Small-parts makers and laboratories load machines, pack goods and join small assemblies by hand, two shifts a day. They need a white six-axis industrial arm that stands on a bench beside the machine, and a wired hand-held pendant to teach it. The pendant needs an emergency stop and a three-position enabling control, each on two channels.

The arm works indoors in dry air. People walk past it, so no cable or hose may hang outside it. Tools on the wrist need signals, Ethernet and compressed air. A separate cabinet, which already exists, holds the servo drives and supplies 3 x 200 V for the motors and 24 V for the brakes. When power fails, the arm must hold its position.

The maker is a robot builder with a machine shop. Arms are assembled by hand, and tools meant for tens of thousands of parts a year are out of reach.

| Target | Value |
|---|---|
| Volume | 1,500 a year |
| Payload | 5 kg, its centre up to 100 mm ahead of the tool face and 60 mm off its axis |
| Reach, shoulder axis to wrist centre | 0.9 m |
| Travel, axes 1 to 6 | ±170°, −100/+130°, −200/+70°, ±270°, ±130°, ±400° |
| Speed, axes 1 to 6 | 288, 240, 300, 400, 405, 600 °/s |
| Repeatability | ±0.03 mm |
| Mass of the arm alone | at most 60 kg |
| Bench room for the fixed base with its sockets | 300 x 400 mm |
| Bench threads | four M8 on a 224 mm square |
| Tool face | ISO 9409-1-31.5-4-M5 |
| Lines to the wrist | ten 24 V signals, Ethernet, four air lines at 5 bar |
| Protection | IP40 |

## Design

## What the payload asks of each joint

The payload weighs 49 N. Its centre lies at most √(182² + 60²) = 192 mm from the wrist centre, since the tool face stands 82 mm ahead of that centre. That puts 9.4 N m on axes 4 and 5, and 49 N x 0.06 m = 2.9 N m on axis 6. The tilting head's own weight, an estimated 1.5 kg at 25 mm, adds 0.4 N m on axes 4 and 5. At full stretch the payload puts 49 N x 1.08 m = 53 N m on the shoulder. With the arm's own weight I estimate 160 N m there and 60 N m at the elbow, both still to be tested.

Links of 448 and 451 mm, with the forearm 42 mm above the elbow axis, give 448 + √(451² + 42²) = 901 mm of reach.

## Where the cables go decides the layout

| Choice | Taken | Rejected, and why |
|---|---|---|
| Shoulder and elbow | A fork: drive screwed to one cheek, cables in the other | One-sided joint with cables through the drive: the harness is 22 mm thick, the elbow reducer's bore 16 |
| Their motors | Frameless, built onto the reducer; 144.5 mm long at the shoulder | Cased motor and belt: it would take room in the waist that the harness and the feedback board need |
| Tilt motor | In the fork's root, with a belt | In line on the tilt axis: motor 76 + tilt housing 62 = 138 mm even without the reducer, in a wrist 111 wide |
| Lines across axis 4 | Coiled flat cable, hoses through the middle | Twisted harness: at axis 1's 283° a metre, 270° needs 0.95 m, twice the forearm |

Axis 1 can twist its harness. It rises through the hollow drive from a loop on the base's floor, and about 0.6 m of free length in all takes the 170° each way. At axes 2 and 3 the harness makes one open coil round the axis under the cable cover. It winds and unwinds there without pulling on a plug.

## Six drives

The repeatability calls for reducers without backlash, so all six are strain wave units with their own crossed roller bearings. The speeds set the ratios: each motor runs near 5,000 rpm. "Motor gives" is motor torque x ratio x 0.7 for losses.

| Axis | Static need, N m | Ratio | Motor speed, rpm | Motor gives, N m | Reducer, rated / peak, N m |
|---|---|---|---|---|---|
| 1 | inertia only | 100 | 4,800 | 168 | 137 / 333 |
| 2 | 160 | 120 | 4,800 | 202 | 178 / 459 |
| 3 | 60 | 100 | 5,000 | 88 | 67 / 157 |
| 4 | 9.8 | 50 x 1.5 | 5,000 | 17 | 16 / 34 |
| 5 | 9.8 | 50 x 1.5 | 5,060 | 17 | 11 / 23 |
| 6 | 2.9 | 50 | 5,000 | 5.6 | 5.4 / 16 |

The 1.5 is a toothed belt from 28 to 42 teeth. The same motor and pulleys serve axes 4 and 5.

Every motor has a spring brake. The shoulder's holds 4 N m x 120 = 480 N m, three times the static load, and the elbow's 170 N m against 60. The wrist motors' brakes have no torque set yet: they need at least 9.8 / 75 = 0.13 N m on axes 4 and 5, and 2.9 / 50 = 0.06 N m on axis 6. Twelve M5 screws of class 12.9 on a 72 mm circle hold the shoulder's output by friction: 12 x 10 kN x 0.15 x 36 mm = 648 N m, more than brake or peak torque.

Axis 1's bearing is rated for a tilting moment of 580 N m. Axes 1 and 2 intersect, so the shoulder's 459 N m peak reaches it with no offset. With the arm upright, the sideways inertia force adds to that over a lever of about 0.19 m, so the margin is to be tested. The 121 N m left allow about 640 N there; the force must be worked out first, and the peak torque capped if it is greater.

In each fork the reducer's bearing carries the drum. A thin-section bearing on the removable cable cheek steadies the other side, and one of its rings slides, so the two bearings don't fight along the axis.

## Ending the travel before a cable does

Axes 1 to 5 meet a polyurethane buffer on a steel pin just past their travel. At the shoulder, peak torque and weight give (459 + 160) N m / 83 mm = 7.5 kN. The lug's contact is centred about 10.7 mm above the pin's seat, so the 12 mm pin sees about 470 MPa in bending. It is therefore hardened. Its hole runs through the cheek, so a worn pin can be driven out.

Axis 4 turns 540° in all, which no fixed pin allows. A pin in its shaft carries a loose ring round until the ring's buffer meets a plate, 273° each way. The flat cable there allows 300°, and the one at axis 5 allows 150° against a stop at 133°. No line crosses axis 6, so it has no hard stop.

## Materials and processes at 1,500 a year

The links are hollow, with closed walls round drives and cables. Gravity dies with sand cores give that shape. Pressure dies can't hold sand cores, and all-sand moulds leave rougher skins to dress before painting.

| Pieces | Material | Process, and what it asks |
|---|---|---|
| Base, turret, lower arm, elbow housing, extender, wrist fork, tilt housing, three cable cheeks | A356 | Gravity die, milled, painted: draft, 1.5 mm of stock on machined faces |
| Covers, saddle cap, pendant shells, enabling lever | PC-ABS | Injection moulded: even walls, 2.5 mm on the covers |
| Belt lid, tilt cap, board hatch | 5052-H32 | Laser cut |
| Connector, bottom, user and motor plates, brackets, anchors, clamps, zero marks | DC01 | Laser cut, some bent |
| Axis 4's stop plate and ring, calibration block | S355 | Laser cut |
| Motor housings, end shields, pulleys, hose sleeve | 6061-T6 | Turned, most then drilled or milled |
| Mounting plate | 6061-T6 | Milled from plate |
| Rotor shafts, roll shaft, tool flange | C45 | Turned, drilled, blackened |
| Guide tube; its steady | 304; acetal | Sawn; turned |
| Feedback board | FR4 | Four layers |

The lower arm's and elbow's drums have a reducer seat at one end and a bearing seat at the other. Both are finished in one set-up, so that they run true to each other.

The main bought parts are reducers, motors, brakes, encoders, bearings, belts, seals, sockets and fasteners. The reducers, large frameless motors, slim brakes, short wrist motors, flat cable cassettes and the buffers of axes 1 and 2 are made to order.

## Signals, air and the pendant

Motor power, feedback, user lines and air enter at one plate behind the base. A board in the lower arm reads the six encoders and sends their positions on over one serial line, and a battery keeps their turn counts. The buyer must confirm that the cabinet can read that line and feed the board and pendant. The user lines end on top of the wrist.

The pendant's emergency stop and three-position enabling switch have four wires each, straight to the lead's socket: two channels with no electronics between.

## Building and servicing it

1. The drives of axes 1 to 3 are built on the bench, each complete with brake and encoder.
2. The base takes the first drive, then the turret, the guide tube and the saddle cap.
3. Each drum goes into its open fork from the cable side. Its output is screwed to the drive cheek, then the cable cheek closes the fork.
4. The fourth motor and reducer, the roll shaft and the extender follow, then the wrist from the fork to the tool flange, and after that the user plate, the fifth motor and the wrist's cable cheek.
5. The harness is drawn in and clamped to the connector plate outside the base. Then the plate and the covers close.

For service, the board and its battery come out on one hatch, and the connector plate brings its harness clamp with it. A button on the forearm releases all brakes.

## Check against the brief

| Target | Verdict |
|---|---|
| Payload | Static need is below rated torque on every axis; axes 2 and 3 rest on estimated weights, to be tested. Acceleration is still to be added and held against peak torque |
| Reach | Met, 901 mm against 900 |
| Travel | Stops and cassettes lie beyond it; the harness coils at axes 2 and 3 are to be tested at both ends |
| Speed | Needs up to 5,060 rpm, which the makers of motors and reducers must confirm; to be tested under load |
| Repeatability | To be tested. A 17-bit encoder step at the shoulder moves the wrist under 0.001 mm, so the reducers decide |
| Mass | Estimated at 54 kg; to be weighed |
| Bench room | Met, 260 x (130 + 206) = 260 x 336 mm, within 300 x 400 |
| Bench threads, tool face | Met: four 9 mm holes on a 224 mm square; four M5 on a 31.5 mm circle |
| Lines to the wrist | All present, and inside the arm; Ethernet through the flat cable is to be tested, and 2 mm bores in the air fittings limit the flow |
| IP40 | To be tested: the seams between links are 1 mm or more, and the bearings and reducers behind them must stop the probe |
| Two shifts a day | To be tested, above all the harness coils, which tighten to a radius of 31 mm at the bundle's middle. The innermost 7 mm cable bends tighter still; its flex life there and the reducers' life have to be worked out |
| Volume | Tools suit 1,500 a year; the hours of hand assembly are not costed |

Weak spots that stay open:
- The shoulder buffer takes about 35 J, and a free fall of the arm about 200 J, both estimates. The controller must brake inside the travel. After a hard hit, pin and buffer are renewed. Before release, buffer, pin and lug must be enlarged to take the fall.
- The made-to-order drives tie the maker to their suppliers, until second sources are found.

The gravest weak spot I don't accept, and here the design misses a need: one button releases every brake, so the arm must be propped first, or it can crush someone under it. Before any arm leaves the works, the button must free only one axis at a time, chosen at the cabinet, and a test with full payload must show that a freed shoulder or elbow sinks slowly against its motor's shorted windings. Two things have to be worked out first:
- The power socket. Each brake has its own pair of wires down to the base, but the socket there has 26 poles. The motors take 18, earth 1, the brakes 6, their common return 1 and the button 2, which makes 28.
- The selector switch. It belongs in the cabinet, which already exists, so the buyer must agree to it.

The model doesn't have this change: its button still releases every brake.

design.py (build123d, millimetres) builds the pieces and their assembly, and ends with product, the parts list, where each made piece names the folder of its shop programs. Its other words: bodies: what moves as one, the first standing still; joins: how the copies of a body hold; joints: a tree, each at 0 in the pose drawn; stops: copies that meet at the end of a range; couples: gears, screws, belts and cables; followers: pushed along until they touch; cables: drawn only; order: each copy with the way it comes from, and how far; show: about six seconds of the product at work; stands: false if it is held, hung or bolted down; mounted: what a wall, door or bench holds; beside: lies by the product; pushed: stays until it is moved on; yearly: how many are made in a year; spec: the ratings, loads, sizes and flows of such a product; drives: what moves each axis; tools: tool points with their payload. Part 1 of 5:

FILE: design.py
"""Six-axis industrial arm, 5 kg at 0.9 m, on its mounting plate, with its teach pendant.

Each link is drawn in its own frame with the arm at zero: x forward, y to the robot's left, z up.
The drives of axes 2, 3 and 5 lie on the +y side and the cables on the -y side.
"""

import math
from collections import defaultdict
from functools import cache
from typing import NamedTuple

from build123d import *


# ---- Axes
PLATE, PLATE_T = 260, 20
SHOULDER_H, LOWER_ARM, ELBOW_OFFSET, FOREARM, FLANGE_X = 399, 448, 42, 451, 82
POSE = (-18, -24, 14, 0, 72, 25)
RANGES = ((-170, 170), (-100, 130), (-200, 70), (-270, 270), (-130, 130), (-400, 400))
SPEEDS = (288, 240, 300, 400, 405, 600)

# ---- General
STOCK = 1.5  # on the machined faces of castings
GAP = 1  # between links that turn on each other
FIT = 0.04  # off a spigot's diameter, and the play of a bonded seat
LEAD = 0.5  # lead-in chamfers
WALL = 2.5  # moulded covers
SEAT = 3  # under a cover screw
LID_T = 2
MARK = 1.5  # width and depth of the zero marks
FLOAT = 1  # end play of the support bearings' sliding rings
PITCH = {2.5: 0.45, 3: 0.5, 4: 0.7, 5: 0.8, 6: 1, 8: 1.25, 12: 1.75}
TAP_DRILL = {2.5: 2.05, 3: 2.5, 4: 3.3, 5: 4.2, 6: 5, 8: 6.8, 12: 10.2}
CLEAR = {2.5: 2.9, 3: 3.4, 4: 4.5, 5: 5.5, 6: 6.6, 8: 9, 12: 13.5}
HEAD = {2.5: 4.5, 3: 5.5, 4: 7, 5: 8.5, 6: 10, 8: 13, 12: 18}  # ISO 4762
KEY = {2.5: 2, 3: 2.5, 4: 3, 5: 4, 6: 5, 8: 6, 12: 10}
WASHER = {4: (8, 0.8), 5: (10, 1)}  # ISO 10673, captive on their screws
DOWEL_L = {3: 8, 4: 10, 5: 12, 6: 16}


def polar(r, angle, about=(0, 0)):
    return about[0] + r * math.cos(math.radians(angle)), about[1] + r * math.sin(math.radians(angle))


def bolt_circle(d, count, start=0, about=(0, 0)):
    return [polar(d / 2, start + 360 * k / count, about) for k in range(count)]


def four(u, v, about=(0, 0)):
    return [(about[0] + a * u, about[1] + b * v) for a, b in ((1, 1), (-1, 1), (-1, -1), (1, -1))]


class Gear(NamedTuple):
    """A strain wave unit. Its flange stands on z = 0 and its output looks up."""
    od: float  # flange
    flange: float
    pcd: float
    count: int
    m: float
    body: float
    depth: float  # body under the flange
    out_z: float
    out_d: float
    out_pcd: float
    out_count: int
    out_m: float
    in_z: float
    in_d: float
    in_pcd: float
    bore: float
    pin: float  # a dowel in the flange, and one in the output
    pin_r: float
    out_start: float = 0
    proud: float = 4  # of the output, over the housing


class Motor(NamedTuple):
    """A frameless motor with its brake and encoder, built onto the back of a reducer."""
    gear: Gear
    od: float  # stator
    stack: float
    gap_d: float
    hub: float  # rotor's bore
    case: float
    tie_pcd: float
    tie_m: float
    tie_l: float
    tail: float
    bearing: float
    brake: float
    brake_l: float
    brake_pcd: float
    way: float  # where the harness is anchored; the socket lies opposite


class Stop(NamedTuple):
    """A polyurethane buffer on a steel pin. The next link turns until the end of its groove meets it."""
    r: float
    angle: float
    d: float
    high: float
    pin: float
    sunk: float
    groove: float
    past: float  # degrees beyond the range
    drawn: float = 0  # an oblong buffer is drawn out so far toward each lug

    def place(self, about=(0, 0)):
        return polar(self.r, self.angle, about)


# ---- Drives
# The reducers, the large frameless motor, the slim brakes, the short wrist motors and the coils are made to order, with estimated sizes
GEAR_32 = Gear(138, 11, 126, 12, 5, 113, 32.5, 25, 97, 72, 12, 5, -39.5, 55, 48.5, 35, 6, 36)
GEAR_25 = Gear(115, 9, 102, 12, 4, 90, 27.5, 21, 76, 57, 12, 4, -34.5, 36, 28, 16, 5, 28.5)
GEAR_ROLL = Gear(84, 7, 74, 12, 3, 64, 28.5, 20, 54, 40, 8, 3, -35.5, 32, 25.5, 19, 3, 20, 22.5, 8)
GEAR_TILT = Gear(78, 4, 70, 8, 3, 60, 0, 17, 48, 29, 6, 3, -3, 32, 25.5, 0, 3, 14.5)
GEAR_TOOL = Gear(63, 11, 55, 12, 2.5, 46, 16, 14, 40, 14, 6, 3, -14, 14, 0, 0, 3, 14)
GEARS = (GEAR_32, GEAR_32, GEAR_25, GEAR_ROLL, GEAR_TILT, GEAR_TOOL)
LARGE = Motor(GEAR_32, 90, 23, 68, 56, 108, 99, 4, 55, 40, 52, 68, 25, 62, 315)
MEDIUM = Motor(GEAR_25, 70, 18, 52, 40, 88, 79, 3, 50, 20, 32, 52, 20, 44, 350)
STATOR_SET, WINDING, CASE_END, SHIELD_T, SPIGOT = 10, 5.5, 9, 8, 1.5
BEARING_W, ENCODER_L, ENCODER_WALL, TAIL_FLAT, SOCKET_D = 7, 12, 16, 0.7, 6
BEARING_BOSS, BEARING_LEDGE = 3.5, 3.5  # an end shield's boss stands in under the windings, and its ledge bears the wave spring
WAVE_H, WAVE_FREE, WAVE_T, WAVE_W, WAVES = 2, {LARGE: 3.8, MEDIUM: 2.8}, 0.4, 3, 3  # fitted and free height, strip
ENCODER_EAR, SOCKET, SOCKET_H, SOCKET_EAR, SOCKET_LEADS, SOCKET_SCREWS = 4, (13, 22), 16, 3.5, (3.5, 0), [(6.5, 15), (6.5, -15)]
PILOT = 3  # depth of the recess that centres a link on an output
SERVO, SERVO_L, SERVO_PCD, SERVO_PILOT, SERVO_SHAFT = 40, 76, 46, 30, 8
TOOL_MOTOR_D, TOOL_MOTOR_PCD, TOOL_MOTOR_PILOT, TOOL_MOTOR_SHAFT, SHAFT_FLAT, HUB_SCREW_Z = 34, 40, 22, 6, 0.5, -8
PLUG, PLUG_H = (12, 14), 5  # the sockets of the wrist's motors and coils
BELT_PITCH, BELT_W, MOTOR_TEETH, GEAR_TEETH, PULLEY_W, PULLEY_HUB = 3, 6, 28, 42, 8, 6
BRACKET_T, BRACKET_W, BRACKET_X, BRACKET_GAP, PULLEY_WEB = 3, 66, 137, 42, (2, 6)
ROLL_PLATE_SCREWS = [(27, 0), (-27, 0)]
TEETH_Z = 1.5
PITCH_LINE, TOOTH_R, TOOTH_H = 0.38, 0.85, 1.17  # HTD 3M belt
GROOVE_R, GROOVE_DEPTH, TIP_R, TIP_SPAN = 0.9, 1.28, 0.25, 2.4  # HTD 3M pulley
ROLL_CENTRES, TILT_CENTRES = 55.1, 112.3  # belts of 216 and 330, taut
DISC_PLAY = 0.24  # across the flats of a brake's disc, which floats on the shaft

# ---- Stops
TURRET_STOP = Stop(129, 180, 16, 12, 12, 33, 0, 0.5, 6)  # the calibration block passes over it
SHOULDER_STOP = Stop(83, 222, 16, 16, 12, 29, 18, 0.5, 8)
ELBOW_STOP = Stop(82, 230, 15, 9, 8, 26, 16, 1)
TILT_STOP = Stop(42.5, 180, 9, 6, 5, 6, 10, 3)
ROLL_STOP = Stop(39.5, 90, 9, 8, 5, 14, 0, 3)  # on a floating ring, so that the axis turns more than once
PIN_PRESS = 0.03  # the holes of the pins in the castings are reamed so much under size
BUFFER_SUNK = 1.5  # a pocket keeps an oblong buffer from turning
LUG_R, LUG_W = 133, 14  # on the turret
SHOULDER_LUG_R, SHOULDER_LUGS = 88, (4, 106)
ELBOW_LUGS = ((-49, 51.5), (19, 40))  # angle and foot

# ---- Base, from the underside of the foot
BASE_H, BASE_R0, BASE_R1, BASE_WALL, DECK_Z = 219, 98, 116, 17, 184
FOOT_T, FOOT_BOLTS, FOOT_PINS = 18, four(82, 82), [(88, 50), (-88, -50)]
FOOT_ROWS = [(-STOCK, 106.5, 96), (44, 103.5, 93)]  # z, half width in the middle of a side and at its ends
FOOT_TOP, FOOT_SLOPE, FOOT_BLEND = 23, 8, 15  # its top falls from the cone to the corners
PLATE_HOLES, PLATE_R, EDGE_BREAK = four(112, 112), 1.5, 0.5
BOX_X, BOX_Y, PANEL_Z, PANEL_T = -171, 69, 110, 3
BOX_BLEND, BOX_BLEND_Z = 14, 203
PANEL_SCREWS = [(y, PANEL_Z + z) for y in (-54, 54) for z in (-84, 0, 84)]
POWER_AT, SERIAL_AT, USER_AT, ETHERNET_AT, EARTH_AT = (20, 78), (-28, 78), (18, 126), (-36, 147), (18, 168)
AIR_IN = [(y, 108) for y in (-38, -27, -16, -5)]
BOTTOM_D, BOTTOM_Z, BOTTOM_SCREWS = 176, 6, bolt_circle(164, 6, 30)
SEAL_D, SEAL_OD, SEAL_W = 200, 216, 7
BASE_CLAMP_X, BASE_CLAMP_Z, HARNESS_T, HARNESS_W, HARNESS_SCREWS = -100, 39, 2, 72, [(24, 50), (-24, 50)]

# ---- Turret, from axis 2
TURRET_Z = BASE_H + GAP - SHOULDER_H
LEDGE_Z, FORK_Y, CHEEK_Y, CHEEK_R, DRUM_R = -168, 62, 92, 80, 76
WEB_Y = 75  # under the heads of the output screws of axes 2 and 3
CHEEK_GAP = 2.5  # between a drum and the cast face of its drive cheek
TURRET_ROWS = [(TURRET_Z - STOCK, 116, 116), (-125, 127, 122), (-60, 166, 126), (5, 195, 128), (90, 200, 126)]  # z, half length, half width
SADDLE_Z, SADDLE_R, SADDLE_BLEND = -122, 190, 24
SADDLE_WALL, LEG_RIB = 7, 20
LEG_ROWS = [  # z; x, y and radius of the drive cheek's inner corner behind, and of that in front
    (0, -80, 62, 3, 80, 62, 3), (-20, -80, 62, 3, 79, 62, 4), (-72, -78, 62, 4, 72, 62, 12),
    (-92, -78, 58, 6, 69, 62, 16), (-125, -78, 40, 10, 66, 58, 22), (-175, -78, 8, 14, 64, 46, 28)]
WELL_D, WELL_RIM, WELL_Z, WELL_LAND, WELL_BEAD = 84, 87, -131, 3, 0.4  # the first reducer's screws are driven through the saddle
NIB_W, NIB_RAMP = 6, 1  # the saddle cap's two nibs slope both ways, so that it is pushed out again through the cable tunnel
CABLE_CHEEK = (CHEEK_R, (73, -56, 66, -133), (73, -56, 66, -133))  # radius of the head; half width and z of neck and ankle, in front and behind
CABLE_CROWN, CABLE_CROWN_H = (66, (35, -58, 22, -125), (59, -56, 54, -133)), 40  # the cover's flanks lean in toward this outline, deeply under the front of its head
TURRET_COVER_SCREWS = [(67, 33, 27), (69, -48, -6), (61, -124, 20), (-67, 33, 153), (-69, -48, 186), (-61, -124, 160)]  # x, z, way out
TURRET_DRIVE_SCREWS = [(65, 33, 27), (67, -48, -6), (50, -99, -60), (-65, 33, 153), (-67, -48, 186), (-50, -99, 240)]
TURRET_HOUSING_SCREWS, TURRET_TOE_SCREWS, TURRET_PIN = [(47, -153), (-47, -153)], [(90, -160), (-90, -160)], (-68, -158)
BLOCK_Y, STOP_T, BLOCK_SCREWS = 124, 8, [(17, -155), (-17, -155)]
TUBE_D, TUBE_L, TUBE_PLAY, BUSH_L, STEADY_T = 32, 163, 0.15, 4, 14
SPACER_BORE, SPACER_D, SPACER_HOLE = 3.2, 4.5, 4.7  # two spacers stand in the steady, so that the first encoder is clamped through metal
TURRET_EARTH, LUG_T, LUG_L = (0, 24.5), 0.8, 13
SHOULDER_BEARING, ELBOW_BEARING = (120, 136, 8), (100, 116, 8)

# ---- What holds the harness
BAND, BUNDLE_D = (35, 12), 22  # it lies flat in the clamps and tunnels, and round in the joints
TURRET_CLAMP, ARM_CLAMP, CLAMP_SPAN, CLAMP_W, CLAMP_IN, CLAMP_H, CLAMP_T = (6, -114), (-16, 338), 29, 14, 20, 24, 1.5
PAD_L, LANE_H, BASE_CLAMP_SCREWS = 22, 15, bolt_circle(2 * CLAMP_SPAN, 2, 90, (BASE_CLAMP_X, 0))
ANCHOR_T, ANCHOR_W, ANCHOR_FOOT, ANCHOR_SCREWS = 2, 26, 14, [(10, 8), (10, -8)]
ANCHOR_H = {LARGE: 42.5, MEDIUM: 58.5}  # from the end shield to the middle of the bundle
RELIEF_D, RELIEF_L, GUARD_T, GUARD_L = 25, 36, 1, 14
TIE_AT, TIE_W, TIE_T = 6, 4.8, 1.2

# ---- Lower arm, from axis 2
ELBOW = (0, LOWER_ARM)
ARM_R, ARM_BACK, WAIST_Y, ARM_FOOT_Y, ARM_SEAM_Y, ARM_COVER_Y = 77, -80, 56, 58, 96, 123
ARM_FOOT_Z, ARM_COVER_Z, DRIVE_COVER_H = 213, 249, 11
ARM_COVER_SCREWS = [(62, 477, 25), (62, 388, 0), (22, 316, -50), (3, 259, -20), (-62, 477, 155), (-69, 388, 180), (-70, 316, 180), (-69, 259, 200)]
ARM_HOUSING_SCREWS, ARM_TOE_SCREWS, ARM_PIN = [(-24, 280), (-60, 266)], [(3, 226), (-30, 223)], (2, 246)
ARM_GATE, TURRET_GATE, GATE_LAND = (-33, ARM_COVER_Z + 0.7), (0, -107.3), (12, 2)
HATCH_Z, HATCH = 140, (64, 120)
HATCH_SCREWS = four(37, 52, (0, HATCH_Z))
BOARD, BOARD_Z, BOARD_T, STANDOFF_L = (58, 86), 154, 1.6, 8
BOARD_HOLES = four(24, 38)
MARK_ANGLE, MARK_SPAN = 284, 10
MARK_PLATES = [(polar(76, 243, ELBOW), 153), (polar(78, MARK_ANGLE, ELBOW), MARK_ANGLE)]  # middle, way
MARK_SCREWS = [p for at, way in MARK_PLATES for p in bolt_circle(MARK_SPAN, 2, way, at)]

# ---- Elbow housing and extender, from axis 3
ELBOW_R, NOSE_X, ROLL_X, ELBOW_WALL = 69, 223, 290, 6
ROLL = (0, ELBOW_OFFSET)
ELBOW_ROWS = [  # x, half width; bottom and its half width; lower and upper crease; top and its half width
    (-80, 47, -30, 39, 18, 116, 128, 38), (-18, 47, -40, 39, 18, 116, 130, 38), (44, 47, -44, 39, 17, 113, 132, 38), (106, 48, -38, 40, 16, 109, 133, 39),
    (168, 50, -29, 42, 13, 103, 130, 41), (230, 53, -19, 46, 10, 90, 118, 45), (292, 55, -14, 49, 6, 78, 101, 49)]
HOOD_Z, HOOD_SLOPE, HOOD_END = 87, 11, 168
HOOD_SCREWS = [(u, way * v, way * 90) for u, v in ((0, 39), (84, 40), (150, 40)) for way in (1, -1)]
BELT_LID_X, BELT_LID_Z, BELT_LID_SLOPE, BELT_LID = 192, -23.5, 9, (52, 80)
BELT_LID_SCREWS = four(20, 33)
SHELF_Z, SHELF_END, SHELF_SCREWS = 62, 156, [(145, 25), (145, -25)]
RELEASE_X, RELEASE_Z, RELEASE_SLOPE, RELEASE_WALL = 198, 123.5, 11, 4.5
EXTENDER_SCREWS, EXTENDER_PIN = four(38, 41, ROLL), (24, -6)
ROLL_BEARING, ROLL_BORE, FORK_SCREWS = (50, 65, 7), 31, [polar(20, a + b) for a in (90, 270) for b in (-45, 0, 45)]
EXTENDER_WALL_X, COIL_SCREWS, COIL_W, COIL_THREAD = 280, [polar(48.5, a, ROLL) for a in (70, 110)], 20, 12
FORK_PIN, FORK_BORE, KEY_W, KEY_X, COIL_LEADS_X = (20, 0), 26, 6, 261, 279
RING_D, RING_OD, RING_T, RING_PLAY, ROLL_STOP_T, DRIVER_D, DRIVER_X, DRIVER_SUNK = 60, 67, 6, 0.3, 10, 6, 253.5, 7
SNAP_T, SNAP_B, SNAP_GROOVE_D, SNAP_GROOVE_W, SNAP_LAND = 1.5, 2.3, 58.5, 1.6, 5  # snap ring SW 60
SLEEVE_L, SLEEVE_BORE, SLEEVE_SEAT, SLEEVE_PRESS = 66, 13.5, 24, 0.06

# ---- Wrist, from the wrist centre
ROOT_X = ROLL_X + GAP - FOREARM
WRIST_R, ROOT_H, TILT_GAP, WRIST_Y, WRIST_COVER_Y = 51, 56, 32, 42, 55.5
THROAT, THROAT_BLEND = [(130, -160, 35), (130, 160, 35), (-160, 160, 35), (-67, 0, 60), (-160, -160, 35)], 25
WRIST_COVER_SCREWS = [(x, way * z, way * a) for x, z, a in ((34, 30, 41), (-68, 47, 90), (-150, 49, 90)) for way in (1, -1)]
STUDS, STUD_D = [(-80, 43), (-80, -43)], 8
WRIST_HOUSING_SCREWS, WRIST_PIN = [(-153, 39), (-153, -39), (-106, 39), (-106, -39)], (-154, 29)
ROOT_WALL_X, GEAR_SEAT_Y, MOTOR_SEAT_Y, BLANK_X, BLANK_D = -150, 38, 31.5, -87, 8
TILT_PLATE_SCREWS = [(-TILT_CENTRES - 4, 31), (-TILT_CENTRES - 4, -31)]
USER_X, USER_Z, USER_PLATE = -130, 53, (50, 56)
AIR_OUT, USER_SOCKETS = [(-141, y) for y in (-13.5, -4.5, 4.5, 13.5)], [(-123, -9.5), (-123, 9.5)]
USER_SOCKET_H, DUST_CAP_D, DUST_CAP_H, DUST_CAP_THREAD = 21, 18, 16, 10
USER_SCREWS = four(20, 23, (USER_X, 0))
TILT_R, TILT_NOSE, TILT_BEARING, TRUNNION_BORE = 50, 58, (45, 58, 7), 38
BOSS_ANGLE, BOSS_AT, BOSS_Y, BOSS_D, BOSS_H = 119, 55, 15, 16, 5.5  # it takes the calibration pin, and a screw closes its thread
CAP_ANGLE, CAP_AT, CAP, NOSE_BLEND = 28, 43.5, (42, 38), 4
CAP_SCREWS = four(16.5, 14.5)
TILT_COIL_SCREWS, TONGUE = bolt_circle(70, 2, 90), [(18.5, 0, 2), (16, 0, 2)]
TILT_PLUG, TILT_PLUG_L, TILT_HUB_L = (9, 18), 12, 6  # the sixth motor's plug, and the hub that it sits in
TOOL_PCD, TOOL_PILOT, TOOL_RECESS, TOOL_PIN = 31.5, 40, 20, 5  # ISO 9409-1-31.5-4-M5
TOOL_MARK = 105

# ---- Pendant, from a point under its head, on the middle line of its seam
PENDANT_AT, PENDANT_TURN, SLAB_X = (-22, -212), 17, -191
SLAB_H, SLAB_R, GRIP_H, GRIP_R = 17, 16, 66, 4
SEAM_ROW = (0, -55, 65, 14, 84, 77, 60)  # z; x, half width and corner radius toward the screen, and where the hand lies
HEAD_ROWS = [SEAM_ROW, (12, -35, 65, 14, 83, 75, 57), (23, -16, 65, 14, 81, 71, 51), (33, 1, 62, 14, 78, 65, 43), (41, 17, 56, 13, 74, 57, 32), (46, 31, 48, 10, 69, 48, 20), (48, 45, 37, 6, 62, 37, 8)]
NECK_ROWS = [SEAM_ROW, (-14, -10, 70, 15, 83.5, 74, 56), (-28, 9, 71, 15, 83, 71, 52)]
GRIP_ROWS = [NECK_ROWS[-1], (-47, 14, 65, 15, 81.5, 65, 46), (-GRIP_H, 17, 57, 15, 78, 57, 38)]
GRIP_TOE = (20.6, GRIP_R - GRIP_H)  # the middle of its rounded edge
BOWL, BOWL_RIM = (27, 15, 43), 4  # the joystick's bowl: half width at its floor, radius there, and half width 50 higher
TOES = Vector(GRIP_TOE[0] - SLAB_X - SLAB_R, SLAB_R - SLAB_H - GRIP_TOE[1])  # it lies on the grip's edge and the slab's round end
PENDANT_TILT = math.degrees(math.atan2(TOES.Y, TOES.X) - math.asin((SLAB_R - GRIP_R) / TOES.length))
SCREEN_X, SCREEN, STICK_X, STICK_Z, USB_X, BUTTON_WAY = -102, (122, 88), 51, 8, 28, 68
HEAD_X, HEAD_Y, HEAD_R = SEAM_ROW[4:]
BUTTON_AT = polar(HEAD_R + 1, BUTTON_WAY, (HEAD_X - HEAD_R, HEAD_Y - HEAD_R))
PENDANT_SCREWS, LEAD_AT, TAIL_AT = four(48, 55, (SCREEN_X, 0)) + [(x, way * y) for x, y in ((-12, 54), (33, 23)) for way in (1, -1)], (-27, 35), (-6, 0)
STICK_PEGS, STICK_PEG_D = [polar(12, a) for a in (90, 180, 270)], 4  # they take the knob's twist, and fit one way only
STYLUS_X, STYLUS_Y, STYLUS_Z = -97, -67, -7  # the stylus rest under the slab's near edge
LIP_H, LIP_IN, MOULD_PLAY, SHUT_OFF = 2, 1.4, 0.2, 3.5  # the last is the draft where the mould's halves shut on each other
PORT_BOSS, PORT_RING, PORT_T = 37, 32, 3
PORT_M, PORT_HOLE, PORT_KEY = 22, 22.5, 3.2  # IEC 60947-5-1
BUTTON_L, USB_L, COLLAR_H = 32, 18, 14
LEVER_Y, LEVER_TOP, LEVER_FOOT, LEVER_SWING = 50, -18, -60.5, 6
PIVOT, PIVOT_D, RIB_Y, RIB_T, LEVER_ARM_T = (56, 2.6), 5, 26.4, 2.2, 4
SWITCH_X, SWITCH_Z, SWITCH_M, SWITCH_L, SWITCH_H, SWITCH_TRAVEL = 49.2, -43.5, 16, 18, 15.5, 5


# ---- Outlines and lofts
class Side(NamedTuple):
    """A plane of a piece: the way that it looks, and the two ways along it."""
    origin: Vector
    out: Vector
    u: Vector
    v: Vector

    def at(self, u=0, v=0, h=0):
        return self.origin + self.u * u + self.v * v + self.out * h

    def plane(self, u=0, v=0, h=0):
        return Plane(self.at(u, v, h), self.u, self.out)

    def up(self, h):
        return self._replace(origin=self.at(h=h))


def side(way, level=0):
    """The plane at that x, y or z which looks that way. Places on it are (y, z), (x, z) or (x, y)."""
    axes = {"X": Vector(1, 0, 0), "Y": Vector(0, 1, 0), "Z": Vector(0, 0, 1)}
    normal = axes.pop(way[1])
    return Side(normal * level, normal * (1 if way[0] == "+" else -1), *axes.values())


def slanted(x, z, angle):
    """The plane through x, z that looks up, tipped forward by the angle."""
    c, s = polar(1, angle)
    return Side(Vector(x, 0, z), Vector(s, 0, c), Vector(c, 0, -s), Vector(0, 1, 0))


def inset(rounds, by):
    return [(u, v, r - by) for u, v, r in rounds]


def filleted(corners, by=0):
    """The rounds of a polygon whose corners (u, v, radius) run anticlockwise, with its sides moved in."""
    rounds = []
    for a, b, c in zip(corners[-1:] + corners[:-1], corners, corners[1:] + corners[:1]):
        p, q = (Vector(m[1] - n[1], n[0] - m[0]).normalized() for m, n in ((a, b), (b, c)))
        r = math.copysign(b[2], p.cross(q).Z)
        centre = Vector(*b[:2]) + (p + q) * ((r + by) / (1 + p.dot(q)))
        rounds.append((centre.X, centre.Y, r))
    return rounds


def rect(u0, u1, v0, v1, r):
    return [(u1 - r, v1 - r, r), (u0 + r, v1 - r, r), (u0 + r, v0 + r, r), (u1 - r, v0 + r, r)]


def panel(size, r, about=(0, 0)):
    return rect(about[0] - size[0] / 2, about[0] + size[0] / 2, about[1] - size[1] / 2, about[1] + size[1] / 2, r)


def disc(d, about=(0, 0)):
    return [(*about, d / 2)]


def outline(face, rounds, h=0):
    """Arcs and tangents, anticlockwise round circles (u, v, radius). A hollow bend has a negative radius."""
    if len(rounds) == 1:
        return Wire([Edge.make_circle(rounds[0][2], face.plane(*rounds[0][:2], h))])
    pairs, edges = list(zip(rounds, rounds[1:] + rounds[:1])), []
    ways = [math.degrees(math.atan2(b[1] - a[1], b[0] - a[0]) - math.acos((a[2] - b[2]) / math.dist(a[:2], b[:2]))) for a, b in pairs]
    for (a, b), start, end in zip(pairs, ways[-1:] + ways[:-1], ways):
        turn = (end - start) % 360 if a[2] > 0 else -((start - end) % 360)
        arc = [face.at(*polar(a[2], start + turn * k, a), h) for k in (0, 0.5, 1)]
        edges += [Edge.make_three_point_arc(*arc), Edge.make_line(arc[2], face.at(*polar(b[2], end, b), h))]
    return Wire(edges)


def lofted(face, levels, smooth=False):
    return Solid.make_loft([outline(face, rounds, h) for h, rounds in levels], ruled=not smooth)


def prism(face, rounds, h0, h1, draft=0):
    """The outline drawn from h0 to h1, narrowing by the draft angle."""
    if draft:
        return lofted(face, [(h0, rounds), (h1, inset(rounds, abs(h1 - h0) * math.tan(math.radians(draft))))])
    return Solid.extrude(Face(outline(face, rounds, h0)), face.out * (h1 - h0))


def rounded(face, rounds, h0, h1, r, draft):
    """The outline drawn from h0 to h1 with draft, and its top edge rounded."""
    body = Solid.extrude_taper(Face(outline(face, rounds, h0)), face.out * (h1 - h0), draft)
    return body.fillet(r, body.faces().sort_by(Axis(face.origin, face.out))[-1].edges())


def block(x0, x1, y0, y1, z0, z1):
    return Solid.make_box(x1 - x0, y1 - y0, z1 - z0, Plane((x0, y0, z0)))


def cut(*solids):
    add(list(solids), mode=Mode.SUBTRACT)


def keep(solid):
    add(solid, mode=Mode.INTERSECT)


X, Y, Z = side("+X"), side("+Y"), side("+Z")


# ---- Machined features
class Pocket(NamedTuple):
    """All that stands on the face inside the outline is milled away, but for a round spigot."""
    face: Side
    rounds: list
    height: float
    fit: bool = False
    spigot: float = 0
    mouth: float = 0  # height of the edge that gets a lead-in
    in_line: bool = False  # it runs true with the seat at the piece's other end

    def solids(self):
        if len(self.rounds) > 1:
            return [prism(self.face, self.rounds, 0, self.height)]
        (u, v, r), s, m, top = self.rounds[0], self.spigot / 2, self.mouth, self.height
        inner = [(s - LEAD, top), (s - LEAD, m), (s, m - LEAD)] if m and s else [(s, top)]
        outer = [(r, m - LEAD), (r + LEAD, m), (r + LEAD, top)] if m and not s else [(r, top)]
        return [turned([(s, 0), (r, 0), *outer, *inner], self.face.plane(u, v))]


class Groove(NamedTuple):
    """A slot with round ends, on an arc round the face's origin."""
    face: Side
    r: float
    start: float
    end: float
    width: float
    height: float

    def solids(self):
        def arc(*places):
            return Edge.make_three_point_arc(*(self.face.at(*p) for p in places))
        half, ends = self.width / 2, (self.start, self.end)
        sides = [arc(*(polar(self.r + by, a) for a in (self.start, sum(ends) / 2, self.end))) for by in (half, -half)]
        caps = [arc(*(polar(half, a + way * turn, polar(self.r, a)) for turn in (0, 90, 180))) for a, way in zip(ends, (-1, 1))]
        return [Solid.extrude(Face(Wire([sides[0], caps[1], sides[1], caps[0]])), self.face.out * self.height)]


class Holes(NamedTuple):
    face: Side
    places: list
    d: float
    depth: float
    reamed: bool = False
    sink: float = 0  # chamfer of the mouth

    def solids(self):
        r = self.d / 2
        mouth = [(r, -self.sink), (r + self.sink, 0)] if self.sink else [(r, 0)]
        profile = [(0, 0), (0, -self.depth - 0.36 * r), (r, -self.depth), *mouth]
        return [turned(profile, self.face.plane(*p[:2])) for p in self.places]


class Taps(NamedTuple):
    face: Side
    places: list
    m: float
    depth: float

    @property
    def drilled(self):
        return self.depth + 3 * PITCH[self.m]

    def solids(self):
        r, core = self.m / 2, TAP_DRILL[self.m] / 2
        profile = [(0, 0), (0, -self.drilled - 0.36 * core), (core, -self.drilled), (core, -self.depth), (r, -self.depth), (r, 0)]
        return [turned(profile, self.face.plane(*p[:2])) for p in self.places]


def turned(profile, plane=Plane.XY):
    """The profile (radius, height), revolved about the plane's normal."""
    section = Wire.make_polygon([plane.from_local_coords((r, 0, h)) for r, h in profile])
    return Solid.revolve(Face(section), 360, Axis(plane.origin, plane.z_dir))


def facing(face, u0, u1, v0, v1):
    return Pocket(face, rect(u0, u1, v0, v1, 25), STOCK + 1)


def seat(face, d, depth, about=(0, 0), in_line=False):
    """A fitting bore with a lead-in, sunk into the face."""
    return Pocket(face.up(-depth), disc(d, about), depth + 0.5, fit=True, mouth=depth, in_line=in_line)


def counterbores(face, places, d, height):
    return [Pocket(face, disc(d, p), height) for p in places]


def stop_groove(stop, axis, floor, top):
    """The buffer's way through a link. Its ends cradle the buffer just beyond the axis' range."""
    (low, high), past = RANGES[axis - 1], stop.past + math.degrees((stop.drawn - (stop.groove - stop.d) / 2) / stop.r)
    return Groove(side("+Y", floor), stop.r, stop.angle + low - past, stop.angle + high + past, stop.groove, top - floor)


def stop_seat(face, stop, about=(0, 0)):
    """The pin's hole goes right through, so that the pin can be driven out and renewed."""
    pocket = [Pocket(face.up(-BUFFER_SUNK), slot(stop.place(about), stop.d, stop.angle + 90, stop.drawn), BUFFER_SUNK)] if stop.drawn else []
    return [*pocket, Holes(face, [stop.place(about)], stop.pin - PIN_PRESS, stop.sunk + 3, reamed=True)]


def notch(face, r0, r1, angle, about=(0, 0)):
    """A zero mark: it lines up with its mate across the joint when the axis is at zero"""
    return Pocket(face.up(-MARK), [(*polar(r, angle, about), MARK / 2) for r in (r0, r1)], MARK)


def slot(place, d, along, by=1):
    """A hole drawn out each way."""
    return [(*polar(way * by, along, place), d / 2) for way in (1, -1)]


def pin_slot(face, pin, axis=(0, 0), d=5, depth=6):
    """A bearing, a pilot or a first dowel centres the piece, so this dowel lies in a slot that points at it"""
    return Pocket(face.up(-depth), slot(pin, d + FIT / 2, math.degrees(math.atan2(pin[1] - axis[1], pin[0] - axis[0])), 0.5), depth)


def flange_screws(g, about=(0, 0)):
    return bolt_circle(g.pcd, g.count, 0, about)


def output_screws(g, about=(0, 0)):
    return bolt_circle(g.out_pcd, g.out_count, g.out_start, about)


def flange_pin(g, about=(0, 0), way=1):
    """way is -1 on a face that sees the reducer from behind."""
    return [polar(g.pcd / 2, way * 180 / g.count, about)]


def output_pin(g, about=(0, 0), way=1):
    pitch = 360 / g.out_count
    return [polar(g.pin_r, way * (g.out_start + (240 // pitch + 0.5) * pitch), about)]


def pin_holes(face, places, d):
    return Holes(face, places, d, DOWEL_L[d] / 2 + 1, reamed=True)


def flange_slot(face, g, way=1, about=(0, 0)):
    return pin_slot(face, *flange_pin(g, about, way), about, g.pin, DOWEL_L[g.pin] / 2 + 0.6)


def machine(features):
    for feature in features:
        cut(*feature.solids())


def machined(casting, features):
    body, cores = casting
    with BuildPart() as piece:
        add(body)
        for core in cores:
            cut(core)
        machine(features)
    return piece.part


# ---- Covers
def scallops(face, screws, grown=0, h0=SEAT, h1=45):
    """The pockets, open to the edge, that the heads of a cover's screws lie in."""
    return [prism(face, inset([(u, v, 3.6), (*polar(16, way, (u, v)), 5)], -grown), h0, h1, -2.5) for u, v, way in screws]


def bosses(face, screws, depth):
    """The bosses behind a casting's rim that a cover's screws go into."""
    return [prism(face, [(u, v, 4.5), (*polar(12, way, (u, v)), 7)], 6, -depth, -2) for u, v, way in screws]


def ridges(solid, face, h):
    """The sharp edges that lie wholly above that height."""
    def sharp(edge):
        normals = [f.normal_at(edge @ 0.5) for f in solid.faces() if edge in f.edges()]
        return normals[0].get_angle(normals[-1]) > 20
    return [e for e in solid.edges() if all((e @ t - face.origin).dot(face.out) > h for t in (0, 0.5, 1)) and sharp(e)]


def eased(room, face, h=0, r=WALL / 2):
    """A moulding's inside, with its corners rounded."""
    return room.solid().fillet(r, ridges(room.solid(), face, h))


def cover_form(skin, room, face, screws):
    """A cover's outside, and what the mould's core leaves free in it."""
    return skin.cut(*scallops(face, screws)), [room.cut(*scallops(face, screws, WALL - 0.5, -2)), *(prism(face, disc(CLEAR[3], p[:2]), -1, SEAT) for p in screws)]


def with_gate_land(form, face, at):
    """A flat on a cover's bottom wall takes the gate, so that its vestige is off the seating rim"""
    return form[0] + prism(face, panel(GATE_LAND, 0.5, at), 0, SEAT), form[1]


def moulded(form):
    outside, hollows = form
    with BuildPart() as cover:
        add(outside)
        cut(*hollows)
    return cover.part


# ---- Base
DRIVE_1_Z = BASE_H + GAP + PILOT - GEAR_32.out_z


def base_cone(z0, z1, wall=0):
    return turned([(0, z0), *((BASE_R0 + (BASE_R1 - BASE_R0) * z / BASE_H - wall, z) for z in (z0, z1)), (0, z1)])


@cache
def base_casting():
    def foot(middle, end):
        return filleted([corner for a, b in zip(bolt_circle(2 * middle, 4), four(end, end)) for corner in ((*a, 220), (*b, 12))])
    box = filleted([(-BOX_Y, -30, 10), (BOX_Y, -30, 10), (BOX_Y, 216, 12), (0, 218.5, 500), (-BOX_Y, 216, 12)])
    with BuildPart() as trunk:  # the cone blends into the sides of the box
        add([base_cone(-STOCK, BASE_H + STOCK), block(BOX_X + 20, 0, -BOX_Y, BOX_Y, -STOCK, BASE_H + STOCK)])
        fillet(trunk.edges().filter_by(lambda e: e.length > BASE_H and abs(abs(e.center().Y) - BOX_Y) < 0.1 and e.center().X > -BASE_R1), BOX_BLEND)
        cut(block(BOX_X, 0, -BASE_R1, BASE_R1, BOX_BLEND_Z, BASE_H + 5) - base_cone(-STOCK, BASE_H + STOCK))
    with BuildPart() as skirt:  # the cone flares into the foot, whose sides run up flush with it
        add([base_cone(-5, 60, 0.1), turned([(0, -5), (140, -5), (140, FOOT_TOP - (140 - BASE_R0) * math.tan(math.radians(FOOT_SLOPE))), (BASE_R0, FOOT_TOP), (0, FOOT_TOP)])])
        fillet(skirt.edges().filter_by(GeomType.CIRCLE).filter_by(lambda e: FOOT_T < e.arc_center.Z < FOOT_TOP), FOOT_BLEND)
        keep(lofted(Z, [(z, foot(*half)) for z, *half in FOOT_ROWS]))
    with BuildPart() as body:
        add(skirt.part)
        add(trunk.part)
        add(lofted(X, [(BOX_X - STOCK, inset(box, 7)), (BOX_X + 2, inset(box, 2)), (BOX_X + 8, box), (-50, box)]))
        add(prism(Z, rect(-143, -105, -19, 19, 12), 212, BASE_H + STOCK, 3))  # pad of the stop
        cut(block(-200, 200, -200, 200, -50, -STOCK))
    with BuildPart() as core:
        add(prism(X, rect(8 - BOX_Y, BOX_Y - 8, 14, 208, 12), BOX_X + 10, -30))
        cut(prism(Z, disc(2 * BASE_R1), DECK_Z, BASE_H))
        cut(prism(Z, rect(-143, -100, -13, 13, 12), DECK_Z + 4, BASE_H))
        add(base_cone(16, DECK_Z, BASE_WALL))
        add(turned([(70, DECK_Z - 1), (95, DECK_Z - 1), (92, DECK_Z + 6), (78, DECK_Z + 6)]))
        add(prism(Z, disc(150), -25, 20))
        add(prism(X, panel((94, 160), 10, (0, PANEL_Z)), BOX_X - 25, BOX_X + 12))
        add(prism(Z, disc(GEAR_32.body - 2 * STOCK), DECK_Z - 5, BASE_H))
        add(prism(Z, disc(SEAL_D + 6), DRIVE_1_Z + STOCK, BASE_H + 25))
    return body.part, [core.part]


BOLT_SEAT_D, BOLT_SEAT_H, BOLT_SEAT_CENTRES = 100, 14, ((110, 110), (-95, 120))  # the rear pair keeps clear of the connector box
BOLT_SEATS = [Pocket(side("+Z", FOOT_T), disc(BOLT_SEAT_D, (x, way * y)), BOLT_SEAT_H) for x, y in BOLT_SEAT_CENTRES for way in (1, -1)]
BASE_CUTS = [
    facing(side("-Z"), -180, 120, -120, 120),
    Pocket(side("-Z", BOTTOM_Z), disc(BOTTOM_D + 1), BOTTOM_Z),
    Taps(side("-Z", BOTTOM_Z), BOTTOM_SCREWS, 4, 12),
    Holes(side("-Z"), FOOT_BOLTS, CLEAR[12], FOOT_T + 2),
    Holes(side("-Z"), FOOT_PINS[:1], 6, 10, reamed=True),
    pin_slot(side("-Z"), FOOT_PINS[1], FOOT_PINS[0], 6, 9),
    Pocket(side("+Z", BASE_H), disc(2 * BASE_R1 + 10), STOCK + 1),
    seat(side("+Z", BASE_H), SEAL_OD, SEAL_W + 1),
    Pocket(side("+Z", DRIVE_1_Z), disc(GEAR_32.od + 6), STOCK + 1),
    seat(side("+Z", DRIVE_1_Z), GEAR_32.body, DRIVE_1_Z - DECK_Z + 1),
    Taps(side("+Z", DRIVE_1_Z), flange_screws(GEAR_32), 5, 16),
    facing(side("-X", BOX_X), -95, 95, -15, 235),
    Taps(side("-X", BOX_X), PANEL_SCREWS, 4, 12),
    Pocket(side("+Z", BASE_H), rect(-150, -109, -26, 26, 9), STOCK + 1),
    *stop_seat(side("+Z", BASE_H), TURRET_STOP),
    flange_slot(side("+Z", DRIVE_1_Z), GEAR_32),
    notch(side("+Z", BASE_H), BASE_R1 - 3, BASE_R1 + 2, 90),
]


def make_base():
    return machined(base_casting(), BASE_CUTS + BOLT_SEATS)


# ---- Turret
CHEEK = [(0, 0, CHEEK_R), (-47, -87, 22), (47, -87, 22)]
BLOCK_ROOM = [rect(-27, 27, -190, -145, 4), rect(-37, 37, -190, -158, 4)]


@cache
def turret_skin(wall=0):
    """The base's cone runs on upward, and flattens over the cable cover."""
    return Solid.make_loft([Wire([Edge.make_ellipse(a + 0.01 - wall, b - wall, Plane.XY.offset(z))]) for z, a, b in TURRET_ROWS])


def cable_cheek(by, floor, sizes=CABLE_CHEEK):
    """The cable cheek seen from the side: a round head, a neck, and toes that run out along the turret's rim."""
    def flank(neck, neck_z, ankle, ankle_z):
        chin = polar(sizes[0], math.degrees(math.atan2(neck_z, neck) + math.acos(sizes[0] / math.hypot(neck, neck_z))))
        return filleted([(0, floor - by, 1), (116, floor - by, 1), (116, -158, 1), (ankle, ankle_z, 18), (neck, neck_z, 22), (*chin, 1)], by)[1:-1]
    return [*flank(*sizes[1]), (0, 0, sizes[0] - by), *((-u, v, r) for u, v, r in flank(*sizes[2])[::-1])]


def faired(wire, z, count=60):
    """The outline, with all above that height as one curve, so that a loft through it has no creases."""
    upper, lower = ([e for e in wire.edges() if (e.center().Z > z) == above] for above in (True, False))
    run = Wire(upper)
    return Wire([*lower, Edge.make_spline([run @ (k / count) for k in range(count + 1)], parameters=list(range(count + 1)))])


def cable_room(by):
    return inset([(0, 0, CHEEK_R), (-45, -149, 18), (45, -149, 18)], by)


def output_pad(g, about=(0, 0)):
    """Stock on a drive cheek, where it is faced to clear the reducer's case."""
    return prism(Y, disc(g.body + 4, about), FORK_Y + 1, FORK_Y - STOCK, 10)


def output_seat(g, about=(0, 0)):
    face, web = side("-Y", FORK_Y), side("+Y", WEB_Y)
    return [Pocket(web, disc(g.out_pcd + 16, about), STOCK + 1), Holes(web, output_screws(g, about), CLEAR[g.out_m], 14), Holes(web, output_pin(g, about, -1), g.pin, 14, reamed=True),
            Pocket(face, disc(g.body + 10, about), STOCK + 1), seat(face, g.out_d, PILOT, about)]


def saddle(wall=0):
    return disc(2 * (SADDLE_R - wall), (0, SADDLE_Z - SADDLE_R))


def leg_section(x0, y0, r0, x1, y1, r1, back=125):
    return [(x1 - r1, back - r1, r1), (x0 + r0, back - r0, r0), (x0 + r0, y0 + r0, r0), (x1 - r1, y1 + r1, r1)]


@cache
def turret_saddle():
    """The arched saddle between the cheeks, which sweeps up into the drive cheek's leg."""
    with BuildPart() as body:
        add(prism(Y, saddle(), -135, 170) & block(-140, 140, -140, 180, -200, 0))
        add(lofted(Z, [(z, leg_section(*row)) for z, *row in LEG_ROWS[2:]], smooth=True))
        fillet(body.edges(Select.NEW).filter_by(lambda e: e.bounding_box().max.Z < SADDLE_Z + 1), SADDLE_BLEND)
    return body.part


@cache
def turret_casting():
    head = Face(outline(Z, leg_section(*LEG_ROWS[0][1:]))) & block(-100, 0, 0, 140, -1, 1)
    with BuildPart() as body:
        add([turret_saddle(), lofted(Z, [(z, leg_section(*row)) for z, *row in LEG_ROWS[:3]]), Solid.revolve(head.face(), 180, Axis.Y)])
        cut(block(-150, 150, CHEEK_Y + STOCK, 200, -210, 100))
        add(prism(Y, saddle(0.5), CHEEK_Y, 130, 2))
        keep(turret_skin())
        cut(prism(Y, rect(-140, 140, LEDGE_Z - 0.5, 0, 2), -FORK_Y - STOCK, -130, -1.5))
        add(prism(Y, rect(-24, 24, TURRET_Z + 2, -160, 4), -103, -114, 2))
        add(prism(Y, rect(-26, 26, LEDGE_Z + 1, -147, 4), -103, -BLOCK_Y - STOCK, 2))  # boss of the calibration block
        add(lofted(X, [(x, rect(-w / 2, w / 2, TURRET_Z - STOCK, top, 1.4)) for x, w, top in ((108, LUG_W + 5, -158), (LUG_R, LUG_W, -162))]))  # stop lug
        add(prism(Z, disc(SEAL_D + 2 * STOCK + 1), TURRET_Z, TURRET_Z - SEAL_W - 2 - STOCK, 3))  # the seal runs on this skirt
        cut(prism(Z, disc(SEAL_D - 16), TURRET_Z - STOCK, TURRET_Z - 15, -5))
        cut(prism(Y, inset(CHEEK, 7), CHEEK_Y + 3, WEB_Y + STOCK, 3).cut(*bosses(side("+Y", CHEEK_Y), TURRET_DRIVE_SCREWS, 20)))
        add(prism(Y, disc(26, SHOULDER_STOP.place()), WEB_Y, CHEEK_Y - 3, 3))  # boss of the stop
        add(output_pad(GEAR_32))
    with BuildPart() as core:  # chamber under the saddle, its well and the cable tunnel
        add(prism(Y, saddle(SADDLE_WALL), -52, 110))
        keep(prism(Z, disc(208), LEDGE_Z + STOCK, -100))
        cut(turned([(0, WELL_Z - WELL_LAND - STOCK), (WELL_RIM / 2 + 4, WELL_Z - WELL_LAND - STOCK), (WELL_RIM / 2 + 9, SADDLE_Z), (0, SADDLE_Z)]))
        add(lofted(Z, [(z, filleted([(-68, rear, 7), (x, front, 7), (x, 84, 7), (-68, 84, 7)])) for z, rear, x, front in ((-150, 46, 56, 54), (-126, 48, 49, 62), (-111, 60, 46, 69))]))
        cut(prism(Z, rect(-LEG_RIB / 2, LEG_RIB / 2, 50, 130, 9), LEDGE_Z, -100))  # a rib ties the drive cheek to the floor
        add(prism(Y, rect(-36, 36, LEDGE_Z + STOCK + 1, -139, 8), -95, -40))
        add(prism(Y, rect(-39, 39, LEDGE_Z - 0.5, -141, 1), -70, 1 - FORK_Y))
        add(prism(Z, disc(WELL_D - 2), -160, -90))
    return body.part, [core.part]

TURRET_CUTS = [
    Pocket(side("-Z", TURRET_Z - SEAL_W - 2), disc(SEAL_D + 12), STOCK + 1),
    Pocket(side("-Z", TURRET_Z), disc(2 * LUG_R + 4), SEAL_W + 3, fit=True, spigot=SEAL_D, mouth=SEAL_W + 2),
    Pocket(side("-Z", TURRET_Z), disc(GEAR_32.od + 6), STOCK + 1),
    seat(side("-Z", TURRET_Z), GEAR_32.out_d, PILOT),
    Holes(side("-Z", TURRET_Z + PILOT), output_screws(GEAR_32), CLEAR[5], 11),
    Holes(side("-Z", TURRET_Z + PILOT), output_pin(GEAR_32), GEAR_32.pin, 11, reamed=True),
    notch(side("-Z", TURRET_Z), BASE_R1 - 3, BASE_R1 + 2, 90),
    Pocket(side("+Z", LEDGE_Z), disc(WELL_D), 58),
    Pocket(side("+Z", WELL_Z), disc(WELL_RIM + 2 * MOULD_PLAY), 21),
    seat(side("+Z", LEDGE_Z), TUBE_D + TUBE_PLAY, 9),
    Taps(side("+Z", LEDGE_Z), [TURRET_EARTH], 4, 10.5),
    facing(side("+Y", CHEEK_Y), -115, 115, -111, 95),
    *output_seat(GEAR_32),
    Taps(side("+Y", CHEEK_Y), TURRET_DRIVE_SCREWS, 3, 7),
    *(Pocket(side("-Y", -FORK_Y), rect(x0, x1, z, -100, 9), STOCK + 1) for x0, x1, z in ((-125, -27, LEDGE_Z - 0.5), (-45, 45, -145), (27, 125, LEDGE_Z - 0.5))),
    Taps(side("-Y", -FORK_Y), TURRET_HOUSING_SCREWS, 6, 13),
    Taps(side("-Y", -FORK_Y), TURRET_TOE_SCREWS, 4, 9),
    Holes(side("-Y", -FORK_Y), [TURRET_PIN], 5, 7.5, reamed=True),
    Pocket(side("-Y", -BLOCK_Y), rect(-36, 36, -186, -138, 9), STOCK + 1),
    Taps(side("-Y", -BLOCK_Y), BLOCK_SCREWS, 8, 14),
    *stop_seat(side("-Y", FORK_Y), SHOULDER_STOP),
]
WELL_UNDERCUT = Pocket(side("-Z", WELL_Z - WELL_LAND), disc(WELL_RIM), 3)
WELL_CATCH_Z = WELL_Z - WELL_LAND - MOULD_PLAY / 2
SADDLE_CAP_Z = WELL_CATCH_Z - NIB_RAMP - 2.5


def make_turret():
    return machined(turret_casting(), [*TURRET_CUTS, WELL_UNDERCUT])


@cache
def saddle_cap_form():
    """It snaps into the well and lies flush with the saddle"""
    neck, bead, crest = WELL_D / 2 - MOULD_PLAY / 2, WELL_D / 2 + WELL_BEAD, WELL_CATCH_Z - NIB_RAMP
    skirt = [(neck - 0.5, SADDLE_CAP_Z), (bead, crest - 0.5), (bead, crest), (neck, WELL_CATCH_Z), (neck, WELL_Z)]
    plug = turned([(0, SADDLE_CAP_Z), *skirt, (WELL_RIM / 2, WELL_Z), (WELL_RIM / 2 - 0.4, WELL_Z + 30), (0, WELL_Z + 30)])
    nibs = [prism(X, rect(-NIB_W / 2, NIB_W / 2, SADDLE_CAP_Z - 2, WELL_Z + 2, 1), way * (neck - 1), way * WELL_RIM / 2, 10) for way in (1, -1)]
    between = turned([(neck, SADDLE_CAP_Z), (bead + 0.5, SADDLE_CAP_Z), (bead + 0.5, WELL_CATCH_Z), (neck, WELL_CATCH_Z)]).cut(*nibs)
    room = prism(Z, disc(WELL_D - 3.2), SADDLE_CAP_Z - 1, WELL_Z + 30, 1) & Pos(0, 0, -WALL) * turret_saddle()
    return (plug - between) & turret_saddle(), [eased(room, Z, WELL_Z)]


def make_saddle_cap():
    return moulded(saddle_cap_form())


@cache
def turret_housing_casting():
    with BuildPart() as body:
        add(lofted(Y, [(STOCK - FORK_Y, cable_cheek(0, LEDGE_Z)), (-CHEEK_Y - STOCK, cable_cheek(1, LEDGE_Z + 1))]))
        keep(turret_skin())
        add(prism(Y, disc(SHOULDER_BEARING[0] + 2 * STOCK + 1), -FORK_Y, SHOULDER_BEARING[2] + GAP + STOCK - FORK_Y, 3))
        cut(prism(Y, cable_room(6), -CHEEK_Y - 3, -FORK_Y - 8, 3).cut(*bosses(side("-Y", -CHEEK_Y), TURRET_COVER_SCREWS, 25)))
        cut(prism(Y, disc(SHOULDER_BEARING[0] - 7.5), -45, -75, -3), prism(Y, rect(-35, 35, -158, -139, 7), -55, -75, -3))
    return body.part, []


def housing_spigot(bearing, about):
    """The cable cheek's inner face, and the spigot that its bearing floats on."""
    d, high = bearing[0], bearing[2] + FLOAT
    return [Pocket(side("+Y", high - FORK_Y), disc(d + 10, about), STOCK + 1), Pocket(side("+Y", -FORK_Y), disc(d + 40, about), high + 1, fit=True, spigot=d - FIT / 2, mouth=high)]


def clamp_seat(about):
    return [Pocket(CLAMP_FACE, panel((2 * CLAMP_SPAN + 22, CLAMP_W + 6), 7, about), 1), Taps(CLAMP_FACE, bolt_circle(2 * CLAMP_SPAN, 2, 0, about), 4, 10.5)]


CLAMP_FACE = side("-Y", -FORK_Y - 7)
TURRET_HOUSING_CUTS = [
    facing(side("-Y", -CHEEK_Y), -100, 100, -185, 95),
    Taps(side("-Y", -CHEEK_Y), TURRET_COVER_SCREWS, 3, 7),
    *counterbores(side("-Y", -FORK_Y - 7), TURRET_HOUSING_SCREWS, 12, 24),
    Holes(side("-Y", -FORK_Y - 7), TURRET_HOUSING_SCREWS, CLEAR[6], 10),
    *counterbores(side("-Y", -FORK_Y - 4), TURRET_TOE_SCREWS, 9, 18),
    Holes(side("-Y", -FORK_Y - 4), TURRET_TOE_SCREWS, CLEAR[4], 7),
    *housing_spigot(SHOULDER_BEARING, (0, 0)),
    Pocket(side("+Y", -FORK_Y), disc(410), STOCK + 1, spigot=SHOULDER_BEARING[0] + 4),
    pin_slot(side("+Y", -FORK_Y), TURRET_PIN),
    notch(side("+Y", -FORK_Y), DRUM_R - 3, CHEEK_R + 4, 200),
    *clamp_seat(TURRET_CLAMP),
]


def make_turret_cable_housing():
    return machined(turret_housing_casting(), TURRET_HOUSING_CUTS)


@cache
def turret_cable_cover_form():
    face = side("-Y", -CHEEK_Y)

    def body(wall):
        rows = ((-bool(wall), 1, CABLE_CHEEK), (SEAT + 1 - bool(wall), 1.5, CABLE_CHEEK), (CABLE_CROWN_H - bool(wall), 1.5, CABLE_CROWN))
        shell = Solid.make_loft([faired(outline(face, cable_cheek(by + wall, LEDGE_Z + 1 + wall + h / 40, sizes), h), -100) for h, by, sizes in rows], ruled=True) & turret_skin(wall)
        return shell.cut(*(prism(face, inset(rounds, -wall), 9 - wall, 40, -2) for rounds in BLOCK_ROOM))
    return cover_form(body(0), eased(body(WALL), face), face, TURRET_COVER_SCREWS)


def make_turret_cable_cover():
    return moulded(turret_cable_cover_form())


def drive_cover_form(rounds, screws, gate):
    face, top = side("+Y", CHEEK_Y), DRIVE_COVER_H
    form = cover_form(rounded(face, rounds, 0, top, 6, 6), rounded(face, inset(rounds, WALL), -1, top - WALL, 6 - WALL, 6), face, screws)
    return with_gate_land(form, face, gate)


def turret_drive_cover_form():
    return drive_cover_form(inset(CHEEK, 1), TURRET_DRIVE_SCREWS, TURRET_GATE)


def make_turret_drive_cover():
    return moulded(turret_drive_cover_form())


# ---- Lower arm
DRUM_Y, DRIVE_END_Y = FORK_Y - GAP, FORK_Y - CHEEK_GAP
DRIVE_2_Y, DRIVE_3_Y = (FORK_Y + PILOT - g.out_z for g in (GEAR_32, GEAR_25))
ARM_HEAD = [(98, 258, -81), (-10, 385, 82), (*ELBOW, ARM_R)]
ARM_SIDE = [(ARM_BACK + 22, 20, 15), (8, 10, 15), *ARM_HEAD, (ARM_BACK + 58, 215, 60), (ARM_BACK + 58, 75, 60)]
ARM_CHEEK = [(ARM_BACK + 12.5, ARM_COVER_Z + 12, 14), (2.5, ARM_COVER_Z + 12, 14), *ARM_HEAD]
CROTCH = [(-160, 228, 40), (6, 303, 14), (39, 180, 40), (160, 180, 40), (160, 600, 40), (-160, 600, 40)]
CROTCH_BLEND, CHEEK_FLAT_R, CHEEK_SWELL = 24, 96, 5  # beyond this radius the drive cheek thickens by so many degrees
ARM_DRAFT = 1.2


def arm_inset(y):
    return abs(y) * math.tan(math.radians(ARM_DRAFT))


def drum(r, near, far):
    """A joint's barrel, drafted from its middle to both ends."""
    flank = [(r + 0.5 - arm_inset(y), y) for y in (-near - STOCK, 0, far + STOCK)]
    return turned([(0, -near - STOCK), *flank, (0, far + STOCK)], Plane((0, 0, 0), (0, 0, -1), (0, 1, 0)))


@cache
def crotch(wall=0):
    """The room between the elbow's cheeks. Its floor slopes both ways, to clear the folded forearm, and arches up into the drive cheek."""
    near, far, reach = -FORK_Y - 40, FORK_Y + wall, 340
    with BuildPart() as room:
        add(prism(Y, inset(filleted(CROTCH), -wall), near, far + 1))
        keep(turned([(0, near - 1), (reach, near - 1), (reach, far - (reach - CHEEK_FLAT_R) * math.tan(math.radians(CHEEK_SWELL))), (CHEEK_FLAT_R, far), (0, far)], Plane((0, 0, LOWER_ARM), (0, 0, 1), (0, 1, 0))))
        fillet(ridges(room.part, Y, 0), CROTCH_BLEND + wall)
    return room.part


def waist_scoop(way):
    """What narrows the arm to its waist on that side, with a wide bevel in front and a small one behind."""
    def flank(y, z):
        rise = (ARM_COVER_Z - 1 - z) / (CHEEK_Y - y) if way > 0 else 1.2  # the drive side's flare ends under its cover
        corners = [(y, -60, 5), (170, -60, 5), (170, z + rise * (170 - y), 5), (y, z, 30)]
        return filleted([(way * u, v, r) for u, v, r in corners][::way])
    top = ARM_FOOT_Z - 6
    rear = top if way > 0 else top + 30
    return lofted(X, [(-92, flank(WAIST_Y - 16, rear)), (-76, flank(WAIST_Y - 3, rear)), (-66, flank(WAIST_Y, top)), (-14, flank(WAIST_Y, top)), (-3, flank(WAIST_Y - 4, top)), (32, flank(WAIST_Y - 36, top - 12))])


@cache
def lower_arm_casting():
    top = CHEEK_Y + STOCK
    with BuildPart() as body:
        add(lofted(Y, [(y, inset(ARM_SIDE, arm_inset(y))) for y in (-ARM_FOOT_Y - STOCK, 0, top)]))
        cut(waist_scoop(1), waist_scoop(-1))
        cut(crotch())
        add(drum(DRUM_R, DRUM_Y, DRIVE_END_Y))
        add(lofted(Y, [(47, disc(2 * DRUM_R - 3)), (53, disc(2 * DRUM_R + 6)), (DRIVE_END_Y + STOCK, disc(2 * DRUM_R + 5.6))]) & block(-25, 90, 0, 70, 4, 90))  # raised rim
        add(lofted(Y, [(y, filleted([(66, -9, 1.5), (r, -4, 1.5), (r, 9, 1.5), (66, 18, 1.5)])) for y, r in ((38, 74), (46, SHOULDER_LUG_R), (DRIVE_END_Y + STOCK, SHOULDER_LUG_R - 0.3))]).rotate(Axis.Y, -SHOULDER_LUGS[0]))  # stop lug for the forward swing
        add(prism(Y, rect(66, 96, -12, 12, 3), 50, DRIVE_END_Y + STOCK, 2).rotate(Axis.Y, -SHOULDER_LUGS[1]))  # and for the backward one
        cut(prism(Y, inset(ARM_CHEEK, 8), top + 1, WEB_Y + STOCK, 3).cut(*bosses(side("+Y", CHEEK_Y), ARM_COVER_SCREWS, 20)))
        add(prism(Y, [(*ELBOW_STOP.place(ELBOW), 9), (-70, 388, 6)], WEB_Y, CHEEK_Y - 3, 3))  # boss of the stop
        add(output_pad(GEAR_25, ELBOW))
    with BuildPart() as core:
        def section(front, near, far, bevel=19, back=ARM_BACK + 9):
            return filleted([(back, -near, 8), (front - bevel, -near, 8), (front, bevel - near, 8), (front, far - 19, 8), (front - 19, far, 8), (back, far, 8)])
        add(lofted(Z, [(20, section(12, 47, 47, back=-63)), (72, section(11, 47, 47)), (195, section(8, 47, 47)), (215, section(7, 44, 48, 10)), (244, section(8, 44, 68, 5)), (295, section(8, 44, 68, 5))]))
        cut(crotch(9))
        cut(prism(Y, disc(2 * DRUM_R - 4), DRIVE_2_Y - 12, 70))
        cut(prism(Y, rect(-100, -20, 0, SHOULDER_STOP.r + 9, 12), FORK_Y - SHOULDER_STOP.high - 7, 70))  # wall under the stop's groove
        add(prism(Y, disc(2 * DRUM_R - 16), -46, DRIVE_2_Y - 12))
        add(prism(Y, disc(SHOULDER_BEARING[1] - 5), -90, -40))
        add(prism(Y, disc(GEAR_32.body - 2 * STOCK), 0, 60))
        add(prism(Y, disc(GEAR_32.od - 2), DRIVE_2_Y + STOCK, 90))
        add(prism(X, panel(HATCH, 6, (0, HATCH_Z)), ARM_BACK - 25, ARM_BACK + 15))
        add(prism(Y, rect(-56, -12, 232, 261, 10), -85, -30))
    return body.part, [core.part]


def drum_cuts(gear, seat_y, bearing):
    """A drum's two ends: the reducer's seat on the drive side, the bearing's on the cable side, coaxial within 0.02."""
    return [
        Pocket(side("+Y", DRIVE_END_Y), disc(gear.od + 70), STOCK + 1),
        Pocket(side("+Y", seat_y), disc(gear.od + 1), DRIVE_END_Y - seat_y),
        seat(side("+Y", seat_y), gear.body, 15, in_line=True),
        Taps(side("+Y", seat_y), flange_screws(gear), gear.m, 16),
        flange_slot(side("+Y", seat_y), gear, -1),
        Pocket(side("-Y", -DRUM_Y), disc(gear.od + 50), STOCK + 1),
        seat(side("-Y", -DRUM_Y), bearing[1] + FIT, bearing[2]),
    ]
